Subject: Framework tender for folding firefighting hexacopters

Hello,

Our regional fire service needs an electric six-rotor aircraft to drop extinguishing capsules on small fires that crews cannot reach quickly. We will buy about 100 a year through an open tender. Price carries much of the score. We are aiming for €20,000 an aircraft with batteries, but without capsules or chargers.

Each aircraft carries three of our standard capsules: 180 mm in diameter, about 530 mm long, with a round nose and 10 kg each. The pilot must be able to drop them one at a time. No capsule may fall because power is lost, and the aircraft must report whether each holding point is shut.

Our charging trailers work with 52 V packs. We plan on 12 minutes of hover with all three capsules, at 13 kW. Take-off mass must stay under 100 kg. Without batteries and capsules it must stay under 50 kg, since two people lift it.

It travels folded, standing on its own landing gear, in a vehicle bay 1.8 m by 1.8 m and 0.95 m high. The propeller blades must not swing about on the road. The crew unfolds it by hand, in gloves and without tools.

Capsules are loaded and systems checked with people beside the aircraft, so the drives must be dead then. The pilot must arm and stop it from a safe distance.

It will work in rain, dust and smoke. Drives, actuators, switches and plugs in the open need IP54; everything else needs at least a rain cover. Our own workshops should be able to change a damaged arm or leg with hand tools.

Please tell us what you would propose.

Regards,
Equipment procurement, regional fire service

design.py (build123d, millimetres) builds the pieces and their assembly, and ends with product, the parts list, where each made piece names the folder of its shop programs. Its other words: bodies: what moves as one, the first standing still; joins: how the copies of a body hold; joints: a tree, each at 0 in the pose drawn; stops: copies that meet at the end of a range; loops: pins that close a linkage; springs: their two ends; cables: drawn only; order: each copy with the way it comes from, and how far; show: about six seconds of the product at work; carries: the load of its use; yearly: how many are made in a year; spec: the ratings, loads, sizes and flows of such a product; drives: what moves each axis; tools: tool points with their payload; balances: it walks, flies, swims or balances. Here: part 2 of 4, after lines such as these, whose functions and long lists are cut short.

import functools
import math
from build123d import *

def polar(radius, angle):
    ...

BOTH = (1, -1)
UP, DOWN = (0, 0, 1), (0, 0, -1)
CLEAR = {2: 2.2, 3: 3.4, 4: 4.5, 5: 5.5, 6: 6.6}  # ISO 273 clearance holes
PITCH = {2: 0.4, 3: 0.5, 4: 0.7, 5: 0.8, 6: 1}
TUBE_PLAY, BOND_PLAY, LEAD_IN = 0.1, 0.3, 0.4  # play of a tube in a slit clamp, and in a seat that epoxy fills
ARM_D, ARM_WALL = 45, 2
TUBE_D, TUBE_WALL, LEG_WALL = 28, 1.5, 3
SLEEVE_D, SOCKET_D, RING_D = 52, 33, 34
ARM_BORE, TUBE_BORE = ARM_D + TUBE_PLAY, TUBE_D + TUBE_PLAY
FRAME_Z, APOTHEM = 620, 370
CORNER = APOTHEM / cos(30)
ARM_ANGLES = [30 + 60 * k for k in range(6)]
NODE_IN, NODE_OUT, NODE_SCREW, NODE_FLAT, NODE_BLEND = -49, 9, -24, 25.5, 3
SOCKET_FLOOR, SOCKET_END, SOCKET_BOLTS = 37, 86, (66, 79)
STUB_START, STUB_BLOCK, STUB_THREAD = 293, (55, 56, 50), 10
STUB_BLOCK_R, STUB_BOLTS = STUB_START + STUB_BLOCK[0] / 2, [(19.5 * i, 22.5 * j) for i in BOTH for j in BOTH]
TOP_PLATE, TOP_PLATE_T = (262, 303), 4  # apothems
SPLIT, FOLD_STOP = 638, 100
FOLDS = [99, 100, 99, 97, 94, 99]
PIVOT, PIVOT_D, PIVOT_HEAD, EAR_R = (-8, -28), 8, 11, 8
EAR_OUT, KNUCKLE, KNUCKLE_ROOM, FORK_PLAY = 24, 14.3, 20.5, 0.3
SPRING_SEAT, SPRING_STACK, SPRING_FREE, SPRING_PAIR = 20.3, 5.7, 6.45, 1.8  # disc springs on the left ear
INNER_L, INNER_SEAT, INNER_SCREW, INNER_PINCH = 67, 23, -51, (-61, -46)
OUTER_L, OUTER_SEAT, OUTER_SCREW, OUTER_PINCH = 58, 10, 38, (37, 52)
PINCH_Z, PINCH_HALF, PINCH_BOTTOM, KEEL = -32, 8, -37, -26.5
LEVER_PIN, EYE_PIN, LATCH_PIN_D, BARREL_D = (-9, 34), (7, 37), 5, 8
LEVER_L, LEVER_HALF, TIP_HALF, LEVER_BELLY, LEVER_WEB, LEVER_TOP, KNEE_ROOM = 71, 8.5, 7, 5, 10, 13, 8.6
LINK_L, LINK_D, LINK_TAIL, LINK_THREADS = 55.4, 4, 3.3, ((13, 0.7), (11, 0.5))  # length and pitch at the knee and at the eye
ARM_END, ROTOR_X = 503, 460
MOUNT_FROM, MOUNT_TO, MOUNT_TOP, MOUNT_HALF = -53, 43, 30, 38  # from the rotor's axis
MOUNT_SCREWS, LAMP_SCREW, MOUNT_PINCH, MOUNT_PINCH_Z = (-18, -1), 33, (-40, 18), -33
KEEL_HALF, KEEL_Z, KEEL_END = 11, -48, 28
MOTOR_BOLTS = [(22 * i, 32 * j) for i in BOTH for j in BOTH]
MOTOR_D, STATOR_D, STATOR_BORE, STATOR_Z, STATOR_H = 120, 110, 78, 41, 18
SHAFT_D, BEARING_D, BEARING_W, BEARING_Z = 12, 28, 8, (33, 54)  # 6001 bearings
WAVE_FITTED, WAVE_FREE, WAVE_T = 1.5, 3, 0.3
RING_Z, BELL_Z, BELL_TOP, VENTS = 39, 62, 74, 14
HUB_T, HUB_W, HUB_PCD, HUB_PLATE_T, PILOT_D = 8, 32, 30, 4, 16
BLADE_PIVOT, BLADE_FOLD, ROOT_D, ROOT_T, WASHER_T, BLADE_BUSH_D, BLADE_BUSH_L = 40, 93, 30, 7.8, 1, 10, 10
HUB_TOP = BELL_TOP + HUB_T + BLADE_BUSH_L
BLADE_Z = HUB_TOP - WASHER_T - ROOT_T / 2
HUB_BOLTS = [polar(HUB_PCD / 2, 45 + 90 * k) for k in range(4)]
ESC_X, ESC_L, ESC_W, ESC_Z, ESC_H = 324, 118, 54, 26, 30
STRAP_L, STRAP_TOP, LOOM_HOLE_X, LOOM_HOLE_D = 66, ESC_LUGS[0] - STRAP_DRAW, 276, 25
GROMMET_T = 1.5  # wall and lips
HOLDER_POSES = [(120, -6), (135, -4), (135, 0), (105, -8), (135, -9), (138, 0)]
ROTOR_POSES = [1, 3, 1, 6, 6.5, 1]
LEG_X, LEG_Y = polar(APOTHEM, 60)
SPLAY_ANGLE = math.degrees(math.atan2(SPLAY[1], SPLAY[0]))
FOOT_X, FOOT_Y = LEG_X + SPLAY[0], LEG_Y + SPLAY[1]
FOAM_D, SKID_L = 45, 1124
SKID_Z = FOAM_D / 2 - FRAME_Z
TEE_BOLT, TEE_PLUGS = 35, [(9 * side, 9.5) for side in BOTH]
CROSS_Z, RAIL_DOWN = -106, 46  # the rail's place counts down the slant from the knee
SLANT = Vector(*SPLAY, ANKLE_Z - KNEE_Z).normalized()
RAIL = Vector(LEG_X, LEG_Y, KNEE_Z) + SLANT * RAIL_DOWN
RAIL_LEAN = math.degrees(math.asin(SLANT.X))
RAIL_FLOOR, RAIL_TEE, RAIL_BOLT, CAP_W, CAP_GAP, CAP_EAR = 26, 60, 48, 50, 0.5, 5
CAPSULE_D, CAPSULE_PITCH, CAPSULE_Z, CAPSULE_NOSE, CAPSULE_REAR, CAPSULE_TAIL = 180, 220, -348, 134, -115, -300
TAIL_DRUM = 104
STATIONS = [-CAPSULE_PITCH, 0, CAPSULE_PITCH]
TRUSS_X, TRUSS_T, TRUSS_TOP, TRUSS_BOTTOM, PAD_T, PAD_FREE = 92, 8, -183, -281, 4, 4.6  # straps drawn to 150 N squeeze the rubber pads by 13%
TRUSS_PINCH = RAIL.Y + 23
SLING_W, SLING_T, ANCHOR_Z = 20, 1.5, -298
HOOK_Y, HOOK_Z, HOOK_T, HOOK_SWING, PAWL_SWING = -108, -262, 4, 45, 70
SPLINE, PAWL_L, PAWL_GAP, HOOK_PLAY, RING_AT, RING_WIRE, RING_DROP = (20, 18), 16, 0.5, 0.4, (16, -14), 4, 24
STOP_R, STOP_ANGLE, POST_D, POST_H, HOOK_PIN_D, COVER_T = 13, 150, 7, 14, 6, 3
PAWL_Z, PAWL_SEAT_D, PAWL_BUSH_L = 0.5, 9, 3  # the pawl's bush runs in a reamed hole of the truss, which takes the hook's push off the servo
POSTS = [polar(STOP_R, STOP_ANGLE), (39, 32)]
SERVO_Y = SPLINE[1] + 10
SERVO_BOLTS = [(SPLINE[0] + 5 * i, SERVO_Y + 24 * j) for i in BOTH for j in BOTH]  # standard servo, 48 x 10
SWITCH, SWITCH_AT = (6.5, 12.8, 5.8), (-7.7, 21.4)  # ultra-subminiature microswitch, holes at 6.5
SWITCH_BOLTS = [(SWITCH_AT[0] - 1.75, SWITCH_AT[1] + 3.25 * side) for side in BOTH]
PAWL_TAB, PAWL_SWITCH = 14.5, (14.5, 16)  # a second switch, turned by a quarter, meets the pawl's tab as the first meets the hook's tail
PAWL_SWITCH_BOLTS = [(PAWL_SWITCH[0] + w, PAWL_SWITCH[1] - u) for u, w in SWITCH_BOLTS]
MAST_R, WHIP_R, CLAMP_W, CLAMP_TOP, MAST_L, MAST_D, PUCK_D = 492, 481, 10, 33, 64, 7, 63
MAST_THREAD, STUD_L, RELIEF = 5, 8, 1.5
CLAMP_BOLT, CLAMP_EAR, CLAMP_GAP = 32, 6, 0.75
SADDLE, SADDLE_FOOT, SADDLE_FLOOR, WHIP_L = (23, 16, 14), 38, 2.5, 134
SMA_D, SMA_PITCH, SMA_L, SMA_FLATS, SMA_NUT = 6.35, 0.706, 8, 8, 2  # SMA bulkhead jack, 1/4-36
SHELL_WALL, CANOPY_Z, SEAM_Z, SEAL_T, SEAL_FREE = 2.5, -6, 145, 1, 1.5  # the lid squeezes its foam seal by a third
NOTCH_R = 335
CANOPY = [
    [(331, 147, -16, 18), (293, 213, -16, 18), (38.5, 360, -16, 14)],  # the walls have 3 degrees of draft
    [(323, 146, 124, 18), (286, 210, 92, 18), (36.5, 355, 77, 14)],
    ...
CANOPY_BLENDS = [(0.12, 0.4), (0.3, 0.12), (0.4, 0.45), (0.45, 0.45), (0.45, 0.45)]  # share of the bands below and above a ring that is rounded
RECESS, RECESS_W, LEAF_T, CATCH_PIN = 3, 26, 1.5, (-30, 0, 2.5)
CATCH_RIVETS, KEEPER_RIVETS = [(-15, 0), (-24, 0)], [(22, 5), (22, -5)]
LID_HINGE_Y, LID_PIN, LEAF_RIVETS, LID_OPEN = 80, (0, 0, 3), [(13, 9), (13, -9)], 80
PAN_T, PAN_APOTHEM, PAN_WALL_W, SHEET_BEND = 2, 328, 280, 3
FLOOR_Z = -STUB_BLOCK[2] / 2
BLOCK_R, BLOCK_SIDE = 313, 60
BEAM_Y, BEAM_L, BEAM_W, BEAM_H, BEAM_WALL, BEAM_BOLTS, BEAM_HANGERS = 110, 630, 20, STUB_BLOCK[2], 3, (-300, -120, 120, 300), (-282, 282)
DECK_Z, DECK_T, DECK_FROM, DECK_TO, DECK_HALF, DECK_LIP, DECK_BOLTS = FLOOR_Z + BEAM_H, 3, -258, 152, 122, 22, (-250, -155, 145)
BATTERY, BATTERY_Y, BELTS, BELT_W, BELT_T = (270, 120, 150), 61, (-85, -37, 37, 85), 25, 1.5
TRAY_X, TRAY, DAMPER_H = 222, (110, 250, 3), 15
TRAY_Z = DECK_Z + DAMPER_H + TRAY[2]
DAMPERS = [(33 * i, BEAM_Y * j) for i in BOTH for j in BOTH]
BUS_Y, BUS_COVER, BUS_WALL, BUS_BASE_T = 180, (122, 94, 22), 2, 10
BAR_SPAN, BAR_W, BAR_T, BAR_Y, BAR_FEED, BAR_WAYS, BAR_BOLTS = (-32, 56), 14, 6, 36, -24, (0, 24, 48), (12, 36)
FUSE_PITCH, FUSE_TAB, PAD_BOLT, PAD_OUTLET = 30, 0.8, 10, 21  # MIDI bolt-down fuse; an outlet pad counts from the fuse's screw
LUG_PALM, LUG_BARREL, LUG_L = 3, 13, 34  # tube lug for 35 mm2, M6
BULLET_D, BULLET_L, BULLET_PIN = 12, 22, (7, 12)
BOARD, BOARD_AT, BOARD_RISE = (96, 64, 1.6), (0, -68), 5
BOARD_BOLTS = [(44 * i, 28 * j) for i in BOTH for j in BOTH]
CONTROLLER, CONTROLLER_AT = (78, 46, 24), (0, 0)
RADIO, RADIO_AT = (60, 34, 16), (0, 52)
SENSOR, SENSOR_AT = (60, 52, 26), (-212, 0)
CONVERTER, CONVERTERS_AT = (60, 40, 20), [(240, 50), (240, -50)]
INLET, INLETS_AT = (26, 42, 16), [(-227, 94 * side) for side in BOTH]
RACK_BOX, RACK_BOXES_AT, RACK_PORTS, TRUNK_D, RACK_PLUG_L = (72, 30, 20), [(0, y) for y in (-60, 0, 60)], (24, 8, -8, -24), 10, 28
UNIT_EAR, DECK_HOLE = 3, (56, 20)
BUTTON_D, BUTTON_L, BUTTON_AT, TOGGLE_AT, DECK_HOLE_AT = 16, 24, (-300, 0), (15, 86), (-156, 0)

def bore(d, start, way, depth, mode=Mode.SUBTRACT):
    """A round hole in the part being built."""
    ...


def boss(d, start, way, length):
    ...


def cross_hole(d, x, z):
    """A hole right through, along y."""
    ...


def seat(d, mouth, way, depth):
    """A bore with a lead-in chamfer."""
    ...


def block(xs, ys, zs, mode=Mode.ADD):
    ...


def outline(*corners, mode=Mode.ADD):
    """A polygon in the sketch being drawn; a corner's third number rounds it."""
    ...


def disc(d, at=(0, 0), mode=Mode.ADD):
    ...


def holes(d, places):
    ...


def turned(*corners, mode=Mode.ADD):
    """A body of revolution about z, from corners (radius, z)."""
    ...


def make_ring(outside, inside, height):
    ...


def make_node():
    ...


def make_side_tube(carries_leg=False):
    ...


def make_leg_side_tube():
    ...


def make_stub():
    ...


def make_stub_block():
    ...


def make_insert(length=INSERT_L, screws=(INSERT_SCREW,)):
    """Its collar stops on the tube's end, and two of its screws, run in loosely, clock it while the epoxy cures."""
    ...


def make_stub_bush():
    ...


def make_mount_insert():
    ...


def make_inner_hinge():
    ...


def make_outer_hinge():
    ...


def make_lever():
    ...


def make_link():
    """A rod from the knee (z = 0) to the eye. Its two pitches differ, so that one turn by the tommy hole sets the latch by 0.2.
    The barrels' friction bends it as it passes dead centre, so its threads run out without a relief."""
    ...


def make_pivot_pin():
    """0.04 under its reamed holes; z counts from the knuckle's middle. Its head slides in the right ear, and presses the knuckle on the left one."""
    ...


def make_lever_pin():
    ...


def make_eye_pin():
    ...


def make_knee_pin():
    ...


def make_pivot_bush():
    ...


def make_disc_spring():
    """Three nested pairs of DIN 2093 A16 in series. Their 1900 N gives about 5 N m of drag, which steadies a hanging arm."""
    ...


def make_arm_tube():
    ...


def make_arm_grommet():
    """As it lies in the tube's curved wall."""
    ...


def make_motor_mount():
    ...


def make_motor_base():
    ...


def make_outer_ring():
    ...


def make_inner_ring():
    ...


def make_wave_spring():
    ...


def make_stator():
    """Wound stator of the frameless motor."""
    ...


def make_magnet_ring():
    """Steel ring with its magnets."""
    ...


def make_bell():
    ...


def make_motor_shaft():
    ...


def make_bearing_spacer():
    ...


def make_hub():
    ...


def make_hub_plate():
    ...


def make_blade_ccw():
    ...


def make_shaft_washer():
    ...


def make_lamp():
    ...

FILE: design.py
def make_skid_plug():
    grip = TUBE_D / 2 - TUBE_WALL + 0.3
    with BuildPart() as plug:
        turned((0, 2), (TUBE_D / 2, 2, 1), (TUBE_D / 2, 0), (grip, 0), (grip, -10), (grip - 1, -12), (grip - 3, -12), (grip - 3, 0), (0, 0))
    return plug.part


# ---- Aerials


def clamp_half(post, hole):
    """Half a ring with two ears and, for the mast, a post."""
    with BuildSketch(Plane.YZ) as section:
        Circle(SLEEVE_D / 2)
        outline((-CLAMP_BOLT - 4, 0), (-CLAMP_BOLT - 4, CLAMP_EAR, 1), (CLAMP_BOLT + 4, CLAMP_EAR, 1), (CLAMP_BOLT + 4, 0))
        if post:
            outline((-7, 0), (7, 0), (7, CLAMP_TOP, 1), (-7, CLAMP_TOP, 1))
        fillet([v for v in section.vertices() if v.Y > 1 and abs(math.hypot(v.X, v.Y) - SLEEVE_D / 2) < 0.01], 2.2)
        Circle(ARM_D / 2, mode=Mode.SUBTRACT)
        outline((-ARM_D, CLAMP_GAP), (ARM_D, CLAMP_GAP), (ARM_D, -ARM_D), (-ARM_D, -ARM_D), mode=Mode.SUBTRACT)
    extrude(section.sketch, CLAMP_W / 2, both=True)
    for side in BOTH:
        bore(hole, (0, side * CLAMP_BOLT, 0), UP, CLAMP_EAR)


def make_mast_clamp():
    with BuildPart() as clamp:
        clamp_half(True, CLEAR[3])
        bore(MAST_THREAD, (0, 0, 0), UP, CLAMP_TOP)
    return clamp.part


def make_mast_cap():
    with BuildPart() as cap:
        clamp_half(False, 3)
    return cap.part


def make_mast():
    r, stud, neck = MAST_D / 2, MAST_THREAD / 2, MAST_THREAD / 2 - 0.75 * PITCH[MAST_THREAD]
    end = [(0, -STUD_L), (stud, -STUD_L), (stud, -RELIEF), (neck, -RELIEF), (neck, 0), (r, 0)]
    with BuildPart() as mast:
        turned(*end, *[(x, MAST_L - z) for x, z in end[::-1]])
    return mast.part


def make_puck():
    with BuildPart() as puck:
        turned((0, 0), (PUCK_D / 2, 0, 5), (PUCK_D / 2, 14, 7), (20, 17, 20), (0, 17))
        boss(7, (-PUCK_D / 2 + 3, 0, 7), (-1, 0, 0), 4)
        bore(MAST_THREAD, (0, 0, 0), UP, STUD_L + 2)
    return puck.part


def make_whip_saddle():
    """z counts away from the stub, from the face that carries the jack."""
    length, width, height = SADDLE
    with BuildPart() as saddle:
        with BuildSketch(Plane.XZ):
            side = [(length / 2, 0), (length / 2, (SADDLE_FOOT - length) / 2 - height + 2), (SADDLE_FOOT / 2, 2 - height), (SADDLE_FOOT / 2, -height - 0.8)]
            outline(*side, *[(-x, z) for x, z in side[::-1]])
        extrude(amount=width / 2, both=True)
        bore(ARM_D + TUBE_PLAY, (-SADDLE_FOOT, 0, -height - ARM_D / 2), (1, 0, 0), 2 * SADDLE_FOOT)
        with BuildSketch(Plane.XY.offset(-SADDLE_FLOOR)):  # keeps the jack from turning
            RegularPolygon(SMA_FLATS / 2 + 0.2, 6, major_radius=False)
        extrude(amount=-height, mode=Mode.SUBTRACT)
        bore(SMA_D + 0.35, (0, 0, 0), DOWN, height)
    return saddle.part


def make_aerial_jack():
    with BuildPart() as jack:
        with BuildSketch(Plane.XY.offset(-SADDLE_FLOOR)):
            RegularPolygon(SMA_FLATS / 2, 6, major_radius=False)
        extrude(amount=-3)
        boss(SMA_D, (0, 0, -SADDLE_FLOOR), UP, SADDLE_FLOOR + SMA_L)
        boss(3.2, (0, 0, 0), DOWN, SADDLE[2] + ARM_WALL + 1)  # crimp sleeve
    return jack.part


def make_whip():
    with BuildPart() as whip:
        turned((0, SMA_L), (SMA_D / 2, SMA_L), (SMA_D / 2, 0), (5, 0), (5, 29), (6, 31), (6, 40), (4.5, 42), (3, WHIP_L, 2), (0, WHIP_L))
    return whip.part


def make_capsule():
    r = CAPSULE_D / 2
    with BuildPart() as capsule:
        with BuildSketch():
            with Locations(((CAPSULE_NOSE + CAPSULE_REAR) / 2, 0)):
                SlotCenterToCenter(CAPSULE_NOSE - CAPSULE_REAR, CAPSULE_D)
            split(bisect_by=Plane.XZ)
        revolve(axis=Axis.X)
        boss(60, (CAPSULE_REAR, 0, 0), (-1, 0, 0), r + 10)
    return capsule.part


def make_capsule_tail():
    r, neck = CAPSULE_D / 2, CAPSULE_REAR - CAPSULE_D / 2 - 10
    front, back, drum = neck + 25, CAPSULE_TAIL + 25, TAIL_DRUM / 2
    with BuildPart() as tail:
        boss(TAIL_DRUM, (front, 0, 0), (-1, 0, 0), front - back)
        for angle in (105, 225, 345):
            with BuildSketch(Plane.XY.rotated((angle, 0, 0))):
                outline((front - 2, drum - 1), (neck + 46, r + 6), (CAPSULE_TAIL, r + 6), (back + 1, drum - 1))
            extrude(amount=1.5, both=True)
        bore(TAIL_DRUM - 4, (neck + 10, 0, 0), (1, 0, 0), 15)
        bore(60, (neck, 0, 0), (1, 0, 0), 20)
        bore(TAIL_DRUM - 4, (neck - 3, 0, 0), (-1, 0, 0), neck - back)
    return tail.part


# ---- Canopy


def canopy_net(inset):
    """The rings' corners all round, each between the two points where its rounding starts and ends, with rows for the blends between bands, all moved inward by inset."""
    quarters = [(1, 1, 1), (-1, 1, -1), (-1, -1, 1), (1, -1, -1)]
    net = [[Vector(x * i, y * j, z) for i, j, way in quarters for x, y, z, _ in ring[::way]] for ring in CANOPY]
    cuts = [[corner[3] for _, _, way in quarters for corner in ring[::way]] for ring in CANOPY]
    rings = [[p + (ring[(k + step) % 12] - p).normalized() * cut[k] if step else p for k, p in enumerate(ring) for step in (-1, 0, 1)] for ring, cut in zip(net, cuts)]
    rows = [rings[0]]
    for below, ring, above, (down, up) in zip(rings, rings[1:], rings[2:], CANOPY_BLENDS):
        rows += [[p + (q - p) * down for p, q in zip(ring, below)], ring, [p + (q - p) * up for p, q in zip(ring, above)]]
    rows.append(rings[-1])

    def moved(i, k):
        p = rows[i][k]
        round_ = [p - rows[i][k - 1], rows[i][(k + 1) % 36] - p]
        upward = [b[k] - a[k] for a, b in zip(rows[max(i - 1, 0):], rows[max(i, 1):i + 2])]
        normals = [u.cross(v).normalized() for u in round_ for v in upward]
        mean = sum(normals, Vector()) / len(normals)
        q = p - mean * (inset / mean.dot(mean))
        return Vector(q.X, q.Y, {0: p.Z, len(rows) - 1: p.Z - inset}.get(i, q.Z))

    return [[moved(i, k) for k in range(36)] for i in range(len(rows))]


@functools.cache
def canopy_body(inset=0):
    """The whole dome as one solid: straight bands and rounded corners, tangent to one another."""
    rows = [row + row[:1] for row in canopy_net(inset)]
    around = [span for k in range(0, 36, 3) for span in ((k, k + 3), (k + 2, k + 4))]
    upward = [span for i in range(0, len(rows), 3) for span in ((i, i + 2), (i + 1, i + 4))][:-1]
    skin = Shell([Face.make_bezier_surface([row[c:d] for row in rows[a:b]]) for a, b in upward for c, d in around])
    rims = [[Edge.make_bezier(*row[c:d]) for c, d in around] for row in (rows[0], rows[-1])]
    body = Solid(Shell([*skin.faces(), *(Face(Wire(rim)) for rim in rims)]))
    return body.fix()


def seam_plane(end):
    """The slope at the seam, at the nose (1) or the tail (-1): x up the slope, z out of the shell."""
    (x0, _, z0, _), (x1, _, z1, _) = CANOPY[2][0], CANOPY[3][0]
    x = x0 + (x1 - x0) * (SEAM_Z - z0) / (z1 - z0)
    return Plane((end * x, 0, SEAM_Z), x_dir=(end * (x1 - x0), 0, z1 - z0), z_dir=(end * (z1 - z0), 0, x0 - x1))


NOSE, TAIL = seam_plane(1), seam_plane(-1)


def recessed_dome(inset=0):
    """The dome with the hollow in which the catch lies."""
    with BuildPart() as dome:
        add(canopy_body(inset))
        with BuildSketch(NOSE.offset(-RECESS - inset)):
            with Locations((-38, 0)):
                RectangleRounded(58 + 0.6 * inset, RECESS_W + 0.6 * inset, 5 + 0.3 * inset)
        extrude(amount=RECESS + 2, taper=-58, mode=Mode.SUBTRACT, clean=False)
    return dome.part


def shell_between(low, high):
    add(recessed_dome(), clean=False)
    add(recessed_dome(SHELL_WALL), mode=Mode.SUBTRACT, clean=False)
    block((-400, 400), (-400, 400), (low, high), Mode.INTERSECT)


def rivet_holes(plane, places):
    for x, y in places:
        bore(3.1, plane.from_local_coords((x, y, 1)), -plane.z_dir, RECESS + SHELL_WALL + 2)


def leaf_rivets(leaf):
    return [(leaf * x, LID_HINGE_Y * side + y) for side in BOTH for x, y in LEAF_RIVETS]


def make_canopy():
    with BuildPart() as canopy:
        shell_between(CANOPY_Z, SEAM_Z)
        for angle in ARM_ANGLES:
            bore(ARM_D + 3, polar(NOTCH_R, angle), polar(1, angle), 40)
        rivet_holes(NOSE, CATCH_RIVETS)
        rivet_holes(TAIL, leaf_rivets(-1))
    return canopy.part


def make_lid():
    with BuildPart() as lid:
        shell_between(SEAM_Z + SEAL_T, 2 * SEAM_Z)
        rivet_holes(NOSE, KEEPER_RIVETS)
        rivet_holes(TAIL, leaf_rivets(1))
    return lid.part


def make_lid_seal():
    level = Plane.XY.offset(SEAM_Z + SEAL_FREE)
    outer, inner = (canopy_body(inset).split(level, Keep.BOTTOM).faces().sort_by(Axis.Z)[-1].outer_wire() for inset in (0, SHELL_WALL + 1.5))
    with BuildPart() as seal:
        extrude(Face(outer, [inner]), SEAL_FREE, dir=DOWN)
    return seal.part


def make_catch_base():
    with BuildPart() as base:
        block((-30, -11), (-6, 6), (-RECESS, LEAF_T - RECESS))
        for side in BOTH:
            block((-33, -26), (side * 4.5, side * 6), (0.5 - RECESS, 5))
        cross_hole(2.6, CATCH_PIN[0], CATCH_PIN[2])
        rivet_holes(Plane.XY, CATCH_RIVETS)
    return base.part


def make_catch_lever():
    with BuildPart() as lever:
        with BuildSketch(Plane.XZ):
            outline((-44, 5), (-36, 7, 15), (-8, 7), (-8, 8.2), (-36, 8.2, 15), (-44, 6.2))
        extrude(amount=7.4, both=True)
        for side in BOTH:
            block((-33, -8), (side * 6.2, side * 7.4), (0.5, 7.5))
        boss(2.5, Vector(CATCH_PIN) - Vector(0, 7, 0), (0, 1, 0), 14)
        with BuildSketch(Plane.XY.offset(2)):  # wire loop
            with Locations((1, 0)):
                RectangleRounded(32, 18, 5)
                RectangleRounded(28, 14, 3, mode=Mode.SUBTRACT)
        extrude(amount=2)
    return lever.part


def make_keeper():
    with BuildPart() as keeper:
        with BuildSketch():
            outline((8, -5, 2), (17, -5), (17, -9, 2), (27, -9, 4), (27, 9, 4), (17, 9, 2), (17, 5), (8, 5, 2))
            holes(3.1, KEEPER_RIVETS)
        extrude(amount=LEAF_T)
        with BuildSketch(Plane.XZ):  # hook, with a ramp for the loop
            outline((12, 0), (15, 0), (15, 4), (13, 6.5), (12, 6.5))
        extrude(amount=4, both=True)
    return keeper.part


def make_leaf(leaf):
    """A leaf of the friction hinge: -1 on the canopy, 1 on the lid."""
    x, _, z = LID_PIN
    with BuildPart() as hinge:
        block((leaf * 4, leaf * 18), (-15, 15), (0, LEAF_T))
        for ys in [(-6, 6)] if leaf > 0 else [(-15, -6), (6, 15)]:
            block((0, leaf * 5), ys, (0.2, LEAF_T))
            boss(5.8, (x, ys[0], z), (0, 1, 0), ys[1] - ys[0])
            if leaf < 0:  # stop for the open lid
                with BuildSketch(Plane.XZ.offset(-ys[1])), Locations(Pos(x, z) * Rot(0, 0, LID_OPEN)):
                    outline((0, LEAF_T - z), (8, LEAF_T - z), (8, 1), (0, 2))
                extrude(amount=ys[1] - ys[0])
        bore(3, (x, -7, z), (0, 1, 0), 14, Mode.SUBTRACT if leaf > 0 else Mode.ADD)
        rivet_holes(Plane.XY.offset(LEAF_T), [(leaf * x, y) for x, y in LEAF_RIVETS])
    return hinge.part


def make_canopy_block():
    (r0, _, z0, _), (r1, _, z1, _) = CANOPY[0][0], CANOPY[1][0]
    wall = [(r0 + (r1 - r0) * (z - z0) / (z1 - z0) - SHELL_WALL - 0.1 - BLOCK_R, z - FLOOR_Z) for z in (CANOPY_Z + 4, 24)]
    with BuildPart() as foot:
        with BuildSketch(Plane.XZ):
            outline((-8, 0), (9, 0), (11.3, CANOPY_Z - FLOOR_Z), *wall, (4, wall[1][1]), (-8, 16))
        extrude(amount=15, both=True)
        bore(5, (0, 0, 0), UP, 11)
    return foot.part


# ---- Under the canopy


def bent_lip(origin, angle, start, t, height, width):
    """An edge of a sheet, bent up at start from the origin."""
    with BuildSketch(Plane(origin, x_dir=polar(1, angle), z_dir=polar(1, angle - 90))) as lip:
        outside = start + SHEET_BEND + t
        outline((start - 1, 0), (outside, 0, SHEET_BEND + t), (outside, height), (outside - t, height), (outside - t, t, SHEET_BEND), (start - 1, t))
    extrude(lip.sketch, width / 2, both=True)


def ears(size, at=(0, 0)):
    return [(at[0] + end * (size[0] / 2 + 5), at[1]) for end in BOTH]


def spun(point, angle):
    return tuple(Vector(point).rotate(Axis.Z, angle))[:2]


PAN_FLAT = PAN_APOTHEM - PAN_T - SHEET_BEND
PAN_H = CANOPY_Z - FLOOR_Z + PAN_T - 0.5
BLOCKS = [spun((BLOCK_R, BLOCK_SIDE), 60 * k) for k in range(6)]
BEAM_FEET = [(x, side * BEAM_Y) for side in BOTH for x in BEAM_BOLTS]
DECK_FEET = [(x, side * BEAM_Y) for side in BOTH for x in DECK_BOLTS]
BEAM_HEADS = [(x, side * BEAM_Y) for side in BOTH for x in BEAM_HANGERS]
BEAM_TOP_TAPS = [*DECK_BOLTS, *BEAM_HANGERS, *(TRAY_X + x for x, _ in DAMPERS[::2])]
STUB_FEET = [spun((STUB_BLOCK_R + x, y), angle) for angle in ARM_ANGLES for x, y in STUB_BOLTS]
BUS_BOLTS = [(x, 30 * side) for x, _ in ears(BUS_COVER) for side in BOTH]
BUS_FEET = [(x, side * BUS_Y + y) for side in BOTH for x, y in BUS_BOLTS]
PAD_Y = FUSE_PITCH - BAR_Y
BAR_FEET = [(x, side * BAR_Y) for side in BOTH for x in BAR_BOLTS] + [(x, PAD_Y + PAD_BOLT) for x in BAR_WAYS]
BUS_OUTLETS = [(x, y) for x in BAR_WAYS for y in (PAD_Y + PAD_OUTLET, BAR_Y)]
BOX_TAPS = [ear for at in RACK_BOXES_AT for ear in ears(RACK_BOX, at)]
PAN_TAPS = [ear for at in CONVERTERS_AT for ear in ears(CONVERTER, at)]
DECK_TAPS = ears(SENSOR, SENSOR_AT) + [ear for at in INLETS_AT for ear in ears(INLET, at)]
TRAY_TAPS = ears(CONTROLLER, CONTROLLER_AT) + ears(RADIO, RADIO_AT)
BOARD_FEET = [(BOARD_AT[0] + x, BOARD_AT[1] + y) for x, y in BOARD_BOLTS]


def pan_floor():
    with BuildSketch() as floor:
        reach, half = STUB_START + STUB_BLOCK[0] + 2, STUB_BLOCK[1] / 2 + 2
        outline(*[corner for k in range(6) for corner in (
            spun((PAN_FLAT, -PAN_WALL_W / 2), 60 * k), spun((PAN_FLAT, PAN_WALL_W / 2), 60 * k), spun((reach, -half), 60 * k + 30), spun((reach, half), 60 * k + 30))])
        holes(CLEAR[5], STUB_FEET)
        holes(CLEAR[4], BLOCKS)
        holes(CLEAR[3], BEAM_FEET + BUS_FEET)
        holes(3, PAN_TAPS + BOX_TAPS)
        holes(TRUNK_D + 0.5, RACK_BOXES_AT)
        holes(BUTTON_D + 0.3, [BUTTON_AT])
    return floor.sketch


def make_pan():
    with BuildPart() as pan:
        extrude(pan_floor(), PAN_T)
        for k in range(6):
            bent_lip((0, 0), 60 * k, PAN_FLAT, PAN_T, PAN_H, PAN_WALL_W)
    return pan.part


def make_top_plate():
    length, width, _ = STUB_BLOCK
    with BuildPart() as plate:
        with BuildSketch():
            RegularPolygon(TOP_PLATE[1], 6, major_radius=False, rotation=30)
            RegularPolygon(TOP_PLATE[0], 6, major_radius=False, rotation=30, mode=Mode.SUBTRACT)
            with PolarLocations(STUB_START + length / 2 + 1, 6, start_angle=ARM_ANGLES[0]):
                RectangleRounded(length + 2, width + 4, 3)
            holes(CLEAR[5], STUB_FEET)
            holes(CLEAR[3], BEAM_HEADS)
        extrude(amount=TOP_PLATE_T)
    return plate.part


def make_beam():
    with BuildPart() as beam:
        with BuildSketch(Plane.YZ):
            Rectangle(BEAM_W, BEAM_H)
            Rectangle(BEAM_W - 2 * BEAM_WALL, BEAM_H - 2 * BEAM_WALL, mode=Mode.SUBTRACT)
        extrude(amount=BEAM_L / 2, both=True)
        for places, way in ((BEAM_BOLTS, DOWN), (BEAM_TOP_TAPS, UP)):
            for x in places:
                bore(3, (x, 0, 0), way, BEAM_H)
    return beam.part


def make_deck_grommet():
    with BuildPart() as grommet:
        for grow, low, high in ((GROMMET_T, -GROMMET_T, 0), (0, 0, DECK_T), (GROMMET_T, DECK_T, DECK_T + GROMMET_T)):
            with BuildSketch(Plane.XY.offset(low)):
                SlotOverall(*(size + 2 * grow for size in DECK_HOLE), rotation=90)
                SlotOverall(*(size - 2 * GROMMET_T for size in DECK_HOLE), rotation=90, mode=Mode.SUBTRACT)
            extrude(amount=high - low)
    return grommet.part


def deck_floor():
    with BuildSketch() as floor:
        outline((DECK_FROM, -DECK_HALF), (DECK_TO, -DECK_HALF), (DECK_TO, DECK_HALF), (DECK_FROM, DECK_HALF))
        with Locations(*[(end * (BATTERY[0] / 2 + 2), y) for end in BOTH for y in BELTS]):
            RectangleRounded(4, BELT_W + 3, 1, mode=Mode.SUBTRACT)
        with GridLocations(80, 32, 3, 6):
            SlotOverall(66, 18, mode=Mode.SUBTRACT)
        with Locations(DECK_HOLE_AT):
            SlotOverall(*DECK_HOLE, rotation=90, mode=Mode.SUBTRACT)
        holes(CLEAR[3], DECK_FEET)
        holes(3, DECK_TAPS)
    return floor.sketch


def make_deck():
    with BuildPart() as deck:
        extrude(deck_floor(), DECK_T)
        for side in BOTH:
            bent_lip(((DECK_FROM + DECK_TO) / 2, 0), 90 * side, DECK_HALF, DECK_T, DECK_LIP, DECK_TO - DECK_FROM)
    return deck.part


def make_tray():
    with BuildPart() as tray:
        with BuildSketch():
            RectangleRounded(*TRAY[:2], 8)
            holes(CLEAR[3], DAMPERS)
            holes(3, TRAY_TAPS + BOARD_FEET)
            holes(6.2, [TOGGLE_AT])
        extrude(amount=TRAY[2])
    return tray.part


def make_bus_plate():
    """84 mm2 of copper. Lugs, fuses and sockets are screwed into the metal itself."""
    with BuildPart() as plate:
        with BuildSketch():
            with Locations((sum(BAR_SPAN) / 2, 0)):
                RectangleRounded(BAR_SPAN[1] - BAR_SPAN[0], BAR_W, 2)
            holes(6, [(BAR_FEED, 0)])
            holes(5, [(x, 0) for x in BAR_WAYS])
            holes(CLEAR[3], [(x, 0) for x in BAR_BOLTS])
        extrude(amount=BAR_T)
    return plate.part


def make_outlet_pad():
    with BuildPart() as pad:
        with BuildSketch():
            with Locations((0, PAD_OUTLET / 2)):
                RectangleRounded(BAR_W, PAD_OUTLET + BAR_W, 2)
            holes(5, [(0, 0), (0, PAD_OUTLET)])
            holes(CLEAR[3], [(0, PAD_BOLT)])
        extrude(amount=BAR_T)
    return pad.part


def make_bus_laminate():
    with BuildPart() as laminate:
        with BuildSketch():
            RectangleRounded(BUS_COVER[0] + 24, BUS_COVER[1] + 2, 5)
            holes(3, BUS_BOLTS + ears(BUS_COVER))
        extrude(amount=BUS_BASE_T)
        for x, y in BAR_FEET:  # blind, since these screws are live
            bore(3, (x, y, BUS_BASE_T), DOWN, BUS_BASE_T - 2.2)
    return laminate.part


def make_bus_cover():
    length, width, height = BUS_COVER
    with BuildPart() as cover:
        add(make_cased(BUS_COVER))
        with BuildSketch():
            RectangleRounded(length - 2 * BUS_WALL, width - 2 * BUS_WALL, 1)
        extrude(amount=height - BUS_WALL, mode=Mode.SUBTRACT)
        for x, y in BUS_OUTLETS:
            bore(BULLET_D + 1, (x, y, 0), UP, height)
        with Locations(*[(-length / 2, side * BAR_Y, 0) for side in BOTH]):  # ways for the feeders
            Box(3 * BUS_WALL, LUG_BARREL - 1, 2 * (BAR_T + LUG_BARREL), mode=Mode.SUBTRACT)
    return cover.part


def make_fuse():
    with BuildPart() as fuse:
        with BuildSketch():
            with Locations((0, FUSE_PITCH / 2)):
                RectangleRounded(12, FUSE_PITCH + 11, 2)
            holes(CLEAR[5], [(0, 0), (0, FUSE_PITCH)])
        extrude(amount=FUSE_TAB)
        with Locations((0, FUSE_PITCH / 2, FUSE_TAB / 2)):
            Box(12, 15, 8)
    return fuse.part


def make_cable_lug():
    with BuildPart() as lug:
        with BuildSketch(Plane.XZ):
            outline((8, 0), (8, LUG_PALM), (-8, LUG_PALM), (-15, LUG_BARREL / 2), (-15, 0))
        extrude(amount=BAR_W / 2, both=True)
        boss(LUG_BARREL - 0.5, (-14, 0, LUG_BARREL / 2), (-1, 0, 0), LUG_L - 14)
        bore(CLEAR[6], (0, 0, 0), UP, LUG_PALM)
    return lug.part


def make_board_spacer():
    return make_ring(7, CLEAR[3], BOARD_RISE)


def make_release_board():
    with BuildPart() as board:
        with BuildSketch():
            Rectangle(*BOARD[:2])
            holes(3.2, BOARD_BOLTS)
        extrude(amount=BOARD[2])
    return board.part


def make_cased(size, pocket=None):
    """A bought unit in a case with two fixing ears."""
    with BuildPart() as unit:
        with BuildSketch():
            RectangleRounded(*size[:2], 3)
        extrude(amount=size[2])
        with BuildSketch():
            SlotOverall(size[0] + 20, 10)
            holes(CLEAR[3], ears(size))
        extrude(amount=UNIT_EAR)
        if pocket:
            block(*pocket, (size[2] - 10, size[2]), Mode.SUBTRACT)
    return unit.part


BATTERY_TONGUE = (-7, 7), (-15, 15)  # the mating end of a battery plug


def make_battery_plug():
    with BuildPart() as plug:
        block(*BATTERY_TONGUE, (-10, 0))
        block((-9, 9), (-18, 18), (0, 20))
    return plug.part


def make_arm_socket():
    """A red pair has its pin in the plug and a black pair in the socket, so that the poles can't be swapped; drawn alike"""
    with BuildPart() as socket:
        turned((0, 1 - BAR_T), (2.5, 1 - BAR_T), (2.5, 0), (BULLET_D / 2, 0), (BULLET_D / 2, BULLET_L), (0, BULLET_L))
        seat(BULLET_PIN[0], (0, 0, BULLET_L), DOWN, BULLET_PIN[1] + 0.5)
    return socket.part

def make_arm_plug():
    """Slim enough to pass the arm's grommets beside the other leads."""
    with BuildPart() as plug:
        boss(BULLET_D, (0, 0, 0), UP, BULLET_L)
        boss(BULLET_PIN[0], (0, 0, 0), DOWN, BULLET_PIN[1])
    return plug.part


def make_rack_box():
    """Four M8 x 1 ports; the trunk cable leaves by a boss at the back."""
    with BuildPart() as box:
        add(make_cased(RACK_BOX))
        boss(TRUNK_D, (0, 0, 0), DOWN, PAN_T + 6)
        for x in RACK_PORTS:
            bore(8, (x, 0, RACK_BOX[2]), DOWN, 9)
    return box.part


def make_rack_plug():
    with BuildPart() as plug:
        turned((0, -7), (4, -7), (4, 0), (5, 0), (5, RACK_PLUG_L - 8), (3, RACK_PLUG_L), (0, RACK_PLUG_L))
    return plug.part


def make_arming_button():
    """z counts inward from the pan's outside. The cap lies below its bezel, out of the way of knocks."""
    r = BUTTON_D / 2
    with BuildPart() as button:
        turned((0, -1.5), (r - 2, -1.5), (r - 2, -2.5), (r + 1.5, -2.5), (r + 1.5, 0), (r, 0), (r, BUTTON_L), (0, BUTTON_L))
    return button.part


def make_battery():
    with BuildPart() as battery:
        Box(*BATTERY, align=(Align.CENTER, Align.CENTER, Align.MIN))
        fillet(battery.edges(), 5)
    return battery.part


def make_belt():
    with BuildPart() as belt:
        with BuildSketch(Plane.XZ):
            for t, mode in ((BELT_T, Mode.ADD), (0, Mode.SUBTRACT)):
                x = BATTERY[0] / 2 + t
                outline((-x, -DECK_T - t), (x, -DECK_T - t), (x, BATTERY[2] + t, 5 + t), (-x, BATTERY[2] + t, 5 + t), mode=mode)
        extrude(amount=BELT_W / 2, both=True)
    return belt.part


def make_damper():
    """Of soft gel, so that the light tray rings below the rotors' speed in hover."""
    with BuildPart() as damper:
        turned((0, -6), (1.5, -6), (1.5, 0), (6, 0), (6, DAMPER_H), (1.5, DAMPER_H), (1.5, DAMPER_H - 6), (0, DAMPER_H - 6))
    return damper.part


def make_panel_switch(neck, panel, body, knob):
    """A body with two lugs, a threaded neck, and a knob (diameter, height)."""
    with BuildPart() as switch:
        block((-body[0] / 2, body[0] / 2), (-body[1] / 2, body[1] / 2), (-panel - 10, -panel))
        for side in BOTH:
            block((side * 2, side * 4), (-0.35, 0.35), (-panel - 15, -panel))
        boss(neck, (0, 0, -panel), UP, panel + 5)
        boss(knob[0], (0, 0, 0), UP, knob[1])
    return switch.part


# ---- Rack


def in_truss(places):
    return [(y + HOOK_Y + u, HOOK_Z + w) for y in STATIONS for u, w in places]


def make_truss():
    """Drawn across the aircraft: x to the left side, y upward."""
    notch, horn = HOOK_Z + RING_AT[1] + RING_WIRE / 2 + 0.8, CAPSULE_D / 2 + SLING_T
    with BuildPart() as truss:
        with BuildSketch():
            end = [(RAIL.Y + 8, TRUSS_BOTTOM, 8), (RAIL.Y + 14, RAIL.Z - 18, 3), (TRUSS_PINCH + 6, RAIL.Z - 10, 2), (TRUSS_PINCH + 6, RAIL.Z + 8, 1), (RAIL.Y + 18, RAIL.Z + 8, 1), (RAIL.Y + 12, TRUSS_TOP, 8)]
            outline(*end, *[(-y, z, r) for y, z, r in end[::-1]])
            holes(CAPSULE_D + 2 * PAD_T, [(y, CAPSULE_Z) for y in STATIONS])
            for y in STATIONS:
                ring = y + HOOK_Y + RING_AT[0]  # the strap's ring lies in a notch, which the hook's jaw closes
                outline((ring - 6, TRUSS_BOTTOM), (ring - 2.5, notch, 1.5), (ring + 2.6, notch, 1.5), (ring + 3, TRUSS_BOTTOM), mode=Mode.SUBTRACT)
                outline((y + horn, TRUSS_BOTTOM), (y + horn, ANCHOR_Z - 8, 1), (y + horn + 12, ANCHOR_Z - 8, 3), (y + horn + 12, TRUSS_BOTTOM))
                outline((y - 58, -225, 3), (y + 8, -225, 3), (y + 8, -245, 3), (y - 25, -247, 3), (y - 58, -262, 3), mode=Mode.SUBTRACT)
                outline((y + 17, -225, 3), (y + 90, -225, 3), (y + 90, -270, 3), (y + 68, -270, 3), (y + 40, -252, 3), (y + 17, -246, 3), mode=Mode.SUBTRACT)
            with Locations((0, -204)), GridLocations(78, 1, 8, 1):
                RectangleRounded(69, 24, 3, mode=Mode.SUBTRACT)
            for side in BOTH:
                holes(TUBE_BORE, [(side * RAIL.Y, RAIL.Z)])
                with Locations((side * TRUSS_PINCH, RAIL.Z)):
                    Rectangle(30, 2, mode=Mode.SUBTRACT)
            holes(3, in_truss([(0, 0), *POSTS]))
            holes(2, in_truss(SWITCH_BOLTS + PAWL_SWITCH_BOLTS))
            holes(PAWL_SEAT_D, in_truss([SPLINE]))
        extrude(amount=TRUSS_T)
        for side in BOTH:
            bore(CLEAR[4], (side * TRUSS_PINCH, RAIL.Z, TRUSS_T / 2), (0, 1, 0), 10)
            bore(4, (side * TRUSS_PINCH, RAIL.Z, TRUSS_T / 2), (0, -1, 0), 18)
        for y in STATIONS:
            bore(4, (y + horn, ANCHOR_Z, TRUSS_T / 2), (1, 0, 0), 12)
    return truss.part


def make_pad():
    back = CAPSULE_D / 2 + PAD_T
    with BuildPart() as pad:
        with BuildSketch(Plane.XZ):
            outline((back - PAD_FREE, 0), (back, 0), (back, TRUSS_T), (back - PAD_FREE, TRUSS_T))
        revolve(axis=Axis.Z, revolution_arc=20)
    return pad.part


SPRING_LEG = (0, 5.5)


def make_hook():
    """The ring hangs on a level jaw beside the pin: its load turns the hook open, and it slides off.
    A ring pushed up the nose under the jaw swings the freed hook aside and snaps in; the nose is also a tab for the thumb."""
    jaw, throat = RING_AT[1] - RING_WIRE / 2, RING_AT[0] - RING_WIRE / 2 - 0.5
    with BuildPart() as hook:
        with BuildSketch():
            outline((4, 20, 0.5), (-4, 20, 1), (-4, 14.5, 1), (-10.5, 11, 1), (-10.5, -17, 6), (-2, -23, 6), (9, -35, 2), (13.8, -35, 1), (18.5, -24, 30), (19.5, jaw, 0.5),
                    (throat, jaw, 2), (throat, -11, 2), (7, -4, 3), (8, 3, 3), (4, 9, 2))
            with BuildLine(mode=Mode.PRIVATE) as travel:  # the stop post ends the swing both ways
                CenterArc((0, 0), STOP_R, STOP_ANGLE, HOOK_SWING)
            SlotArc(travel.edge(), POST_D + 0.1, mode=Mode.SUBTRACT)
            holes(HOOK_PIN_D, [(0, 0)])
            holes(1.5, [SPRING_LEG])
        extrude(amount=HOOK_T)
    return hook.part


SERVO_SPLINE = [polar(2.95 if k % 2 else 2.7, 7.2 * k) for k in range(50)]  # 25 teeth


def make_pawl():
    with BuildPart() as pawl:
        with BuildSketch():
            outline((0, -5), (0, 5), (-PAWL_L - 1, 2.5), (-PAWL_L - 1, -2.5))
            Circle(PAWL_L - PAWL_GAP, mode=Mode.INTERSECT)
            Circle(5.5)
            outline((0, -2), (0, 2), (PAWL_TAB, 2), (PAWL_TAB, -2))  # presses the pawl's switch
            outline(*SERVO_SPLINE, mode=Mode.SUBTRACT)
        extrude(amount=HOOK_T)
    return pawl.part


def make_pawl_bush():
    """The pawl's screw clamps it to the pawl. That screw is tightened last, through the truss, so that the bush finds its own centre."""
    r = PAWL_SEAT_D / 2 - 0.03
    with BuildPart() as bush:
        turned((1.6, 0), (r, 0), (r, PAWL_BUSH_L - LEAD_IN), (r - LEAD_IN, PAWL_BUSH_L), (1.6, PAWL_BUSH_L))
    return bush.part


def make_cover():
    with BuildPart() as cover:
        with BuildSketch():
            outline((-17, -7, 4), (30, -7, 4), (45, 20, 4), (45, 38, 4), (34, 58, 3), (7, 58, 3), (5, 24, 3), (-17, 16, 4))
            with Locations((SPLINE[0], SERVO_Y)):
                Rectangle(20.4, 40.4, mode=Mode.SUBTRACT)
            holes(CLEAR[3], [(0, 0), *POSTS])
            holes(3, SERVO_BOLTS)
            holes(1.5, [SPRING_LEG])
        extrude(amount=COVER_T)
    return cover.part


def make_post():
    return make_ring(POST_D, 3.2, POST_H)


def make_hook_pin():
    journal, step = HOOK_PIN_D / 2 - 0.03, HOOK_T + HOOK_PLAY
    with BuildPart() as pin:
        turned((1.6, 0), (journal, 0), (journal, step), (POST_D / 2 + 0.5, step), (POST_D / 2 + 0.5, POST_H), (1.6, POST_H))
    return pin.part


def make_hook_spring():
    with BuildPart() as spring:
        r, low, high = SPRING_LEG[1], HOOK_T + 1.5, POST_H - 1.5
        turned((r - 0.4, low), (r + 0.4, low), (r + 0.4, high), (r - 0.4, high))
        boss(0.7, (*SPRING_LEG, 1), UP, POST_H + 1)
    return spring.part


def make_servo():
    """About its output: z runs from the gear cover to the bottom of the case."""
    middle, flange = SERVO_Y - SPLINE[1], POST_H + COVER_T
    with BuildPart() as servo:
        with BuildSketch(Plane.XY.offset(flange - 10)), Locations((0, middle)):
            RectangleRounded(20, 40, 1.5)
        extrude(amount=38)
        with BuildSketch(Plane.XY.offset(flange)):
            with Locations((0, middle)):
                RectangleRounded(19, 55, 1.5)
            holes(CLEAR[3], [(u - SPLINE[0], w - SPLINE[1]) for u, w in SERVO_BOLTS])
        extrude(amount=2.5)
        bore(6.1, (0, 0, flange - 10), UP, 4)
    return servo.part


def make_servo_output():
    with BuildPart() as output:
        with BuildSketch(Plane.XY.offset(0.6)):
            outline(*SERVO_SPLINE)
        extrude(amount=HOOK_T)
        boss(6, (0, 0, HOOK_T + 0.5), UP, POST_H + COVER_T - 6.5 - HOOK_T)
        bore(3, (0, 0, 0), UP, 8)
    return output.part


def make_microswitch():
    with BuildPart() as switch:
        with BuildSketch():
            with Locations(SWITCH_AT):
                Rectangle(*SWITCH[:2])
            holes(CLEAR[2], SWITCH_BOLTS)
        extrude(amount=SWITCH[2])
    return switch.part


def make_switch_leaf():
    """The switch's leaf where it changes over: the tail of the shut hook presses it 0.9 further, and 0.45 when its load draws it on to the pawl."""
    face, root, tip = SWITCH_AT[0] + SWITCH[0] / 2, SWITCH_AT[1] + 5.5, SWITCH_AT[1] - 5.2
    with BuildPart() as leaf:
        with BuildSketch(Plane.XY.offset(1)):
            outline((face, root), (face, root - 2), (face + 1.1, tip), (face + 1.35, tip), (face + 0.25, root - 2), (face + 0.25, root))
        extrude(amount=SWITCH[2] - 2)
    return leaf.part


def make_sling_ring():
    """Hangs from its top bar, which lies along x."""
    half = SLING_W / 2 + 4
    with BuildPart() as ring:
        with BuildLine(Plane.XZ):
            FilletPolyline((half, 0), (half, -RING_DROP), (-half, -RING_DROP), (-half, 0), radius=3.5, close=True)
        with BuildSketch(Plane.YZ):
            Circle(RING_WIRE / 2)
        sweep()
    return ring.part


RING_TOP = Vector(HOOK_Y + RING_AT[0], HOOK_Z + RING_AT[1] - CAPSULE_Z)  # from the capsule's axis
SLING_WRAP = math.degrees(math.atan2(RING_TOP.Y, RING_TOP.X) + math.acos((CAPSULE_D + SLING_T) / 2 / RING_TOP.length))


def make_sling():
    r, top = CAPSULE_D / 2, ANCHOR_Z - CAPSULE_Z
    eye = RING_TOP + Vector(polar(RING_DROP, SLING_WRAP + 90))
    across = Vector(polar(SLING_T / 2, SLING_WRAP))
    with BuildPart() as sling:
        with BuildSketch(Plane.YZ):
            with BuildLine():
                for radius, end in ((r, eye - across), (r + SLING_T, eye + across)):
                    Line(end, polar(radius, SLING_WRAP))
                    CenterArc((0, 0), radius, SLING_WRAP, 360 - SLING_WRAP)
                Polyline((r, 0), (r, top + 8), (r + SLING_T, top + 8), (r + SLING_T, 0))
                Line(eye - across, eye + across)
            make_face()
            disc(RING_WIRE + 2 * SLING_T, eye)
            disc(RING_WIRE, eye, Mode.SUBTRACT)
        extrude(amount=SLING_W / 2, both=True)
        block((-SLING_W / 2 - 3, SLING_W / 2 + 3), (r, r + 9), (top - 34, top - 12))  # cam buckle, which draws the strap tight
        bore(4.2, (0, r - 1, top), (0, 1, 0), 4)
    return sling.part


# ---- Standard parts


@functools.cache
def make_cap_screw(d, length):
    head = {2: 3.8, 3: 5.5, 4: 7, 5: 8.5, 6: 10}[d]
    with BuildPart() as screw:  # ISO 4762
        turned((0, -length), (d / 2, -length), (d / 2, 0), (head / 2, 0), (head / 2, d), (0, d))
        with BuildSketch(Plane.XY.offset(d)):
            RegularPolygon({2: 1.5, 3: 2.5, 4: 3, 5: 4, 6: 5}[d] / 2, 6, major_radius=False)
        extrude(amount=-0.55 * d, mode=Mode.SUBTRACT)
    return screw.part


@functools.cache
def make_button_screw(d, length):
    head, key = {3: (5.7, 2), 4: (7.6, 2.5), 5: (9.5, 3), 6: (10.5, 4)}[d]
    with BuildPart() as screw:  # ISO 7380
        turned((0, -length), (d / 2, -length), (d / 2, 0), (head / 2, 0), (head / 2, 0.1 * d), (0.38 * head, 0.36 * d), (0.42 * d, 0.55 * d), (0, 0.55 * d))
        with BuildSketch(Plane.XY.offset(0.55 * d)):
            RegularPolygon(key / 2, 6, major_radius=False)
        extrude(amount=-0.33 * d, mode=Mode.SUBTRACT)
    return screw.part


@functools.cache
def make_nut(d, flats, height, collar=0):
    with BuildPart() as nut:  # ISO 10511 where it has a collar
        with BuildSketch():
            RegularPolygon(flats / 2, 6, major_radius=False)
        extrude(amount=height)
        boss(flats - 0.5, (0, 0, 0), UP, height + collar)
        bore(d, (0, 0, 0), UP, height + collar)
    return nut.part


def make_threaded_insert():
    with BuildPart() as insert:
        turned((2, 0), (2.5, 0), (2.5, -8), (2, -8))
    return insert.part


def make_rivet():
    grip = LEAF_T + SHELL_WALL
    with BuildPart() as rivet:
        turned((0, 1.8), (1.6, 1.3), (2.6, 0), (1.5, 0), (1.5, -grip), (2.6, -grip), (1.6, -grip - 1.3), (0, -grip - 1.8))
    return rivet.part


# ---- Places


def toward(point, way):
    return Plane(point, z_dir=way).location


def each(parents, *children):
    return [parent * child for parent in parents for child in children]


def both_sides(x, radius):
    return [toward((x, side * radius, 0), (0, side, 0)) for side in BOTH]


def on_top(places, z):
    return [Pos(x, y, z) for x, y in places]


def from_below(places, z):
    return [Pos(x, y, z) * Rot(180, 0, 0) for x, y in places]


def from_left(places, y):
    return [toward((x, y, z), (0, 1, 0)) for x, z in places]


def latch(fold):
    """The angles below level of the lever and of the link, for an arm that hangs at fold."""
    eye = Vector(PIVOT) + (Vector(EYE_PIN) - Vector(PIVOT)).rotate(Axis.Z, -fold) - Vector(LEVER_PIN)
    lever = math.degrees(math.atan2(eye.Y, eye.X) + math.acos((LEVER_L ** 2 + eye.length ** 2 - LINK_L ** 2) / (2 * LEVER_L * eye.length)))
    link = eye - Vector(polar(LEVER_L, lever))
    return -lever, -math.degrees(math.atan2(link.Y, link.X))


FRAME = Pos(0, 0, FRAME_Z)
STUBS = [FRAME * Rot(0, 0, angle) for angle in ARM_ANGLES]
NODES = each(STUBS, Pos(CORNER, 0, 0))
SIDES = [FRAME * Rot(0, 0, 60 * k) * Pos(APOTHEM, 0, 0) * Rot(0, 0, -90) for k in range(6)]
LEG_SIDES = [SIDES[k] for k in (1, 2, 4, 5)]
SOCKET_HOLES = [polar(along, 120 * side) for side in BOTH for along in SOCKET_BOLTS]
HINGES = each(STUBS, Pos(SPLIT, 0, 0))
ARMS = [hinge * Pos(PIVOT[0], 0, PIVOT[1]) * Rot(0, fold, 0) * Pos(-PIVOT[0], 0, -PIVOT[1]) for hinge, fold in zip(HINGES, FOLDS)]
LEVERS = [hinge * Pos(LEVER_PIN[0], 0, LEVER_PIN[1]) * Rot(0, latch(fold)[0], 0) for hinge, fold in zip(HINGES, FOLDS)]
LINKS = [lever * Pos(LEVER_L, 0, 0) * Rot(0, latch(fold)[1] - latch(fold)[0], 0) for lever, fold in zip(LEVERS, FOLDS)]
MOTORS, ESCS = each(ARMS, Pos(ROTOR_X, 0, 0)), each(ARMS, Pos(ESC_X, 0, 0))
ROTORS = [motor * Rot(0, 0, -turn) for motor, turn in zip(MOTORS, ROTOR_POSES)]
BLADE_BOLTS = [(0, side * BLADE_PIVOT) for side in BOTH]
BLADES = [Pos(0, side * BLADE_PIVOT, BLADE_Z) * Rot(0, 0, side * (90 + BLADE_FOLD)) for side in BOTH]
HOLDERS = [arm * Rot(turn, 0, 0) * Plane.YZ.offset(x).location for arm, (x, turn) in zip(ARMS, HOLDER_POSES)]
INSERTS = each(HINGES, Pos(-INNER_SEAT, 0, 0) * Rot(0, 0, 180)) + each(ARMS, Pos(OUTER_SEAT, 0, 0))
CLAMPS = [STUBS[0] * Pos(MAST_R, 0, 0), STUBS[5] * Pos(MAST_R, 0, 0)]
PUCKS = [Pos(clamp.position) * Pos(0, 0, CLAMP_TOP + MAST_L) * Rot(0, 0, 30) for clamp in CLAMPS]
WHIP = STUBS[3] * Pos(WHIP_R, 0, -ARM_D / 2 - SADDLE[2]) * Rot(180, 0, 0)

QUARTERS = [(1, 1), (-1, 1), (-1, -1), (1, -1)]
LEGS = [FRAME * Pos(i * LEG_X, j * LEG_Y) * Rot(0, 0, j * (90 - i * (90 - SPLAY_ANGLE))) for i, j in QUARTERS]
LEG_TEES = each(LEG_SIDES, Rot(0, 180, 0))
SHORT_TEES = ([FRAME * Plane((i * LEG_X, j * LEG_Y, CROSS_Z), x_dir=DOWN, z_dir=(0, -j, 0)).location for i, j in QUARTERS]
              + [FRAME * Plane((i * FOOT_X, j * FOOT_Y, SKID_Z), x_dir=(-i, 0, 0), z_dir=UP).location for i, j in QUARTERS])
RAIL_TEES = [FRAME * Plane((i * RAIL.X, j * RAIL.Y, RAIL.Z), x_dir=(0, j * SLANT.Y, SLANT.Z), z_dir=(-i, 0, 0)).location for i, j in QUARTERS]
RAIL_CAPS = each(RAIL_TEES, Rot(0, RAIL_LEAN, 0))
SKID_ENDS = [FRAME * toward((i * SKID_L / 2, j * FOOT_Y, SKID_Z), (i, 0, 0)) for i, j in QUARTERS]

CAPSULES = [FRAME * Pos(0, y, CAPSULE_Z) for y in STATIONS]
TRUSSES = [FRAME * Plane.YZ.offset(end * TRUSS_X - TRUSS_T / 2).location for end in BOTH]
UNITS = [(FRAME * Plane.YZ.offset(end * (TRUSS_X + TRUSS_T / 2)).location * Pos(y + HOOK_Y, HOOK_Z), end) for end in BOTH for y in STATIONS]
ANCHORS = [Pos(end * TRUSS_X, 0, 0) * capsule for end in BOTH for capsule in CAPSULES]
HOOK_OUT = (TRUSS_T + HOOK_PLAY + HOOK_T) / 2  # a sling runs askew, from its anchor in the truss's plane to its ring in the hook's
SLINGS = [Pos(end * (TRUSS_X + HOOK_OUT / 2), 0, 0) * capsule * Rot(0, 0, end * math.degrees(math.atan2(HOOK_OUT, CAPSULE_D + 2 * SLING_T))) for end in BOTH for capsule in CAPSULES]


def on_units(places, height=0):
    """Places for pieces that point away from their truss."""
    return [unit * Pos(u, w, end * height) * Rot(0, 90 - 90 * end, 0) for unit, end in UNITS for u, w in places]


def flat_on_units(place, height, thickness):
    return [unit * Pos(*place, height if end > 0 else -height - thickness) for unit, end in UNITS]


SWITCHES = flat_on_units((0, 0), 0, SWITCH[2]) + each(flat_on_units(PAWL_SWITCH, 0, SWITCH[2]), Rot(0, 0, -90))  # the hooks', then the pawls'
FLOOR, DECK, TRAY_TOP = FRAME * Pos(0, 0, FLOOR_Z), FRAME * Pos(0, 0, DECK_Z + DECK_T), FRAME * Pos(TRAY_X, 0, TRAY_Z)
BOARD_PLACE = TRAY_TOP * Pos(*BOARD_AT, BOARD_RISE)
BUTTON = FLOOR * Pos(*BUTTON_AT, -PAN_T)
BUSES = [FLOOR * Pos(0, side * BUS_Y, BUS_BASE_T) for side in BOTH]
WAYS = [bus * Pos(x, 0, BAR_T) for bus, step in zip(BUSES, (-1, 1)) for x in BAR_WAYS[::step]]  # one for each arm
OUTLETS = each(WAYS, Pos(0, PAD_Y + PAD_OUTLET), Pos(0, BAR_Y))
FEEDS = each(BUSES, *[Pos(BAR_FEED, -pole * BAR_Y, BAR_T) for pole in BOTH])
RACK_BOXES = each([FLOOR], *from_below(RACK_BOXES_AT, -PAN_T))
TEE_BOLTS = [(tee, 0, RING_D) for tee in LEG_TEES + SHORT_TEES] + [(tee, RAIL_BOLT, SOCKET_D) for tee in RAIL_TEES] + [(tee, TEE_BOLT, SOCKET_D) for tee in LEG_TEES + SHORT_TEES]
CATCH = FRAME * NOSE.location
LID_HINGES = [FRAME * TAIL.location * Pos(0, side * LID_HINGE_Y, 0) for side in BOTH]


def copies(piece, places):
    return [place * piece for place in places]


if __name__ == "__main__":
    assembly = Compound(children=[
        *copies(make_node(), NODES),  # Corner node
        *copies(make_side_tube(), SIDES[::3]),  # Side tube
        *copies(make_leg_side_tube(), LEG_SIDES),  # Leg side tube
        *copies(make_cap_screw(3, 40), each(NODES, *on_top(SOCKET_HOLES, SOCKET_D / 2))),  # Socket bolt
        *copies(make_nut(3, 5.5, 2.4, 1.6), each(NODES, *from_below(SOCKET_HOLES, -SOCKET_D / 2))),  # Socket nut
        *copies(make_stub(), HINGES),  # Arm stub
        *copies(make_insert(), INSERTS),  # Tube insert
        *copies(make_button_screw(4, 6), each(NODES, Pos(NODE_SCREW, 0, NODE_FLAT))),  # Node screw
        *copies(make_stub_block(), each(STUBS, Pos(STUB_BLOCK_R, 0, 0))),  # Stub block
        *copies(make_stub_bush(), each(STUBS, toward((STUB_START, 0, 0), (1, 0, 0)))),  # Stub grommet
        *copies(make_inner_hinge(), HINGES),  # Inner hinge half
        *copies(make_outer_hinge(), ARMS),  # Outer hinge half
        *copies(make_button_screw(4, 10), each(HINGES, *both_sides(INNER_SCREW, SLEEVE_D / 2)) + each(ARMS, *both_sides(OUTER_SCREW, SLEEVE_D / 2))),  # Sleeve screw
        *copies(make_cap_screw(3, 16), each(HINGES, *from_left([(x, PINCH_Z) for x in INNER_PINCH], PINCH_HALF)) + each(ARMS, *from_left([(x, PINCH_Z) for x in OUTER_PINCH], PINCH_HALF))),  # Pinch screw
        *copies(make_pivot_bush(), each(ARMS, *[toward((PIVOT[0], side * KNUCKLE, PIVOT[1]), (0, -side, 0)) for side in BOTH])),  # Pivot bush
        *copies(make_disc_spring(), each(HINGES, *from_left([PIVOT], SPRING_SEAT))),  # Disc spring
        *copies(make_pivot_pin(), each(HINGES, *from_left([PIVOT], 0))),  # Pivot pin
        *copies(make_button_screw(5, 8), each(HINGES, *from_left([PIVOT], SPRING_SEAT + SPRING_STACK), toward((PIVOT[0], -EAR_OUT, PIVOT[1]), (0, -1, 0)))),  # Pivot screw
        *copies(make_lever(), LEVERS),  # Latch lever
        *copies(make_link(), each(LINKS, Rot(0, 90, 0))),  # Latch link
        *copies(make_nut(4, 7, 2.2), each(LINKS, Pos(BARREL_D / 2 - 0.02, 0, 0) * Rot(0, 90, 0))),  # Link nut
        *copies(make_lever_pin(), each(LEVERS, *from_left([(0, 0)], 0))),  # Lever pin
        *copies(make_knee_pin(), each(LINKS, Rot(-90, 0, 0))),  # Knee pin
        *copies(make_eye_pin(), each(LINKS, Pos(LINK_L, 0, 0) * Rot(-90, 0, 0))),  # Eye pin
        *copies(make_button_screw(3, 6), each(LEVERS, *both_sides(0, LEVER_HALF + 0.1))),  # Pin screw
        *copies(make_arm_tube(), ARMS),  # Arm tube
        *copies(make_arm_grommet(), each(ARMS, Pos(LOOM_HOLE_X, 0, 0))),  # Arm grommet
        *copies(make_mount_insert(), each(MOTORS, Pos(MOUNT_TO, 0, 0) * Rot(0, 0, 180))),  # Mount insert
        *copies(make_motor_mount(), MOTORS),  # Motor mount
        *copies(make_button_screw(4, 10), each(MOTORS, *[place for x in MOUNT_SCREWS for place in both_sides(x, SLEEVE_D / 2)])),  # Mount screw
        *copies(make_cap_screw(5, 20), each(MOTORS, *from_left([(x, MOUNT_PINCH_Z) for x in MOUNT_PINCH], KEEL_HALF))),  # Mount pinch screw
        *copies(make_lamp(), MOTORS),  # Navigation lamp
        *copies(make_button_screw(3, 16), each(MOTORS, *both_sides(LAMP_SCREW, SLEEVE_D / 2))),  # Lamp screw
        *copies(make_motor_base(), MOTORS),  # Motor base
        *copies(make_cap_screw(4, 12), each(MOTORS, *from_below(MOTOR_BOLTS, MOUNT_TOP - 6))),  # Motor screw
        *copies(make_stator(), each(MOTORS, Pos(0, 0, STATOR_Z))),  # Motor stator
        *copies(make_outer_ring(), each(MOTORS, *[Pos(0, 0, z) for z in BEARING_Z])),  # Bearing outer ring
        *copies(make_inner_ring(), each(MOTORS, *[Pos(0, 0, z) for z in BEARING_Z])),  # Bearing inner ring
        *copies(make_bearing_spacer(), each(MOTORS, Pos(0, 0, BEARING_Z[0] + BEARING_W))),  # Bearing spacer
        *copies(make_wave_spring(), each(MOTORS, Pos(0, 0, BEARING_Z[1] - WAVE_FITTED))),  # Wave spring
        *copies(make_magnet_ring(), ROTORS),  # Motor rotor
        *copies(make_bell(), ROTORS),  # Motor bell
        *copies(make_motor_shaft(), ROTORS),  # Motor shaft
        *copies(make_shaft_washer(), each(MOTORS, *from_below([(0, 0)], BEARING_Z[0]))),  # Shaft washer
        *copies(make_button_screw(6, 12), each(MOTORS, *from_below([(0, 0)], BEARING_Z[0] - 2))),  # Shaft screw
        *copies(make_hub(), each(ROTORS, Pos(0, 0, BELL_TOP))),  # Propeller hub
        *copies(make_hub_plate(), each(ROTORS, Pos(0, 0, HUB_TOP))),  # Hub plate
        *copies(make_button_screw(4, 30), each(ROTORS, *on_top(HUB_BOLTS, HUB_TOP + HUB_PLATE_T))),  # Hub screw
        *copies(make_blade_ccw(), each(ROTORS[1::2], *BLADES)),  # Propeller blade CCW
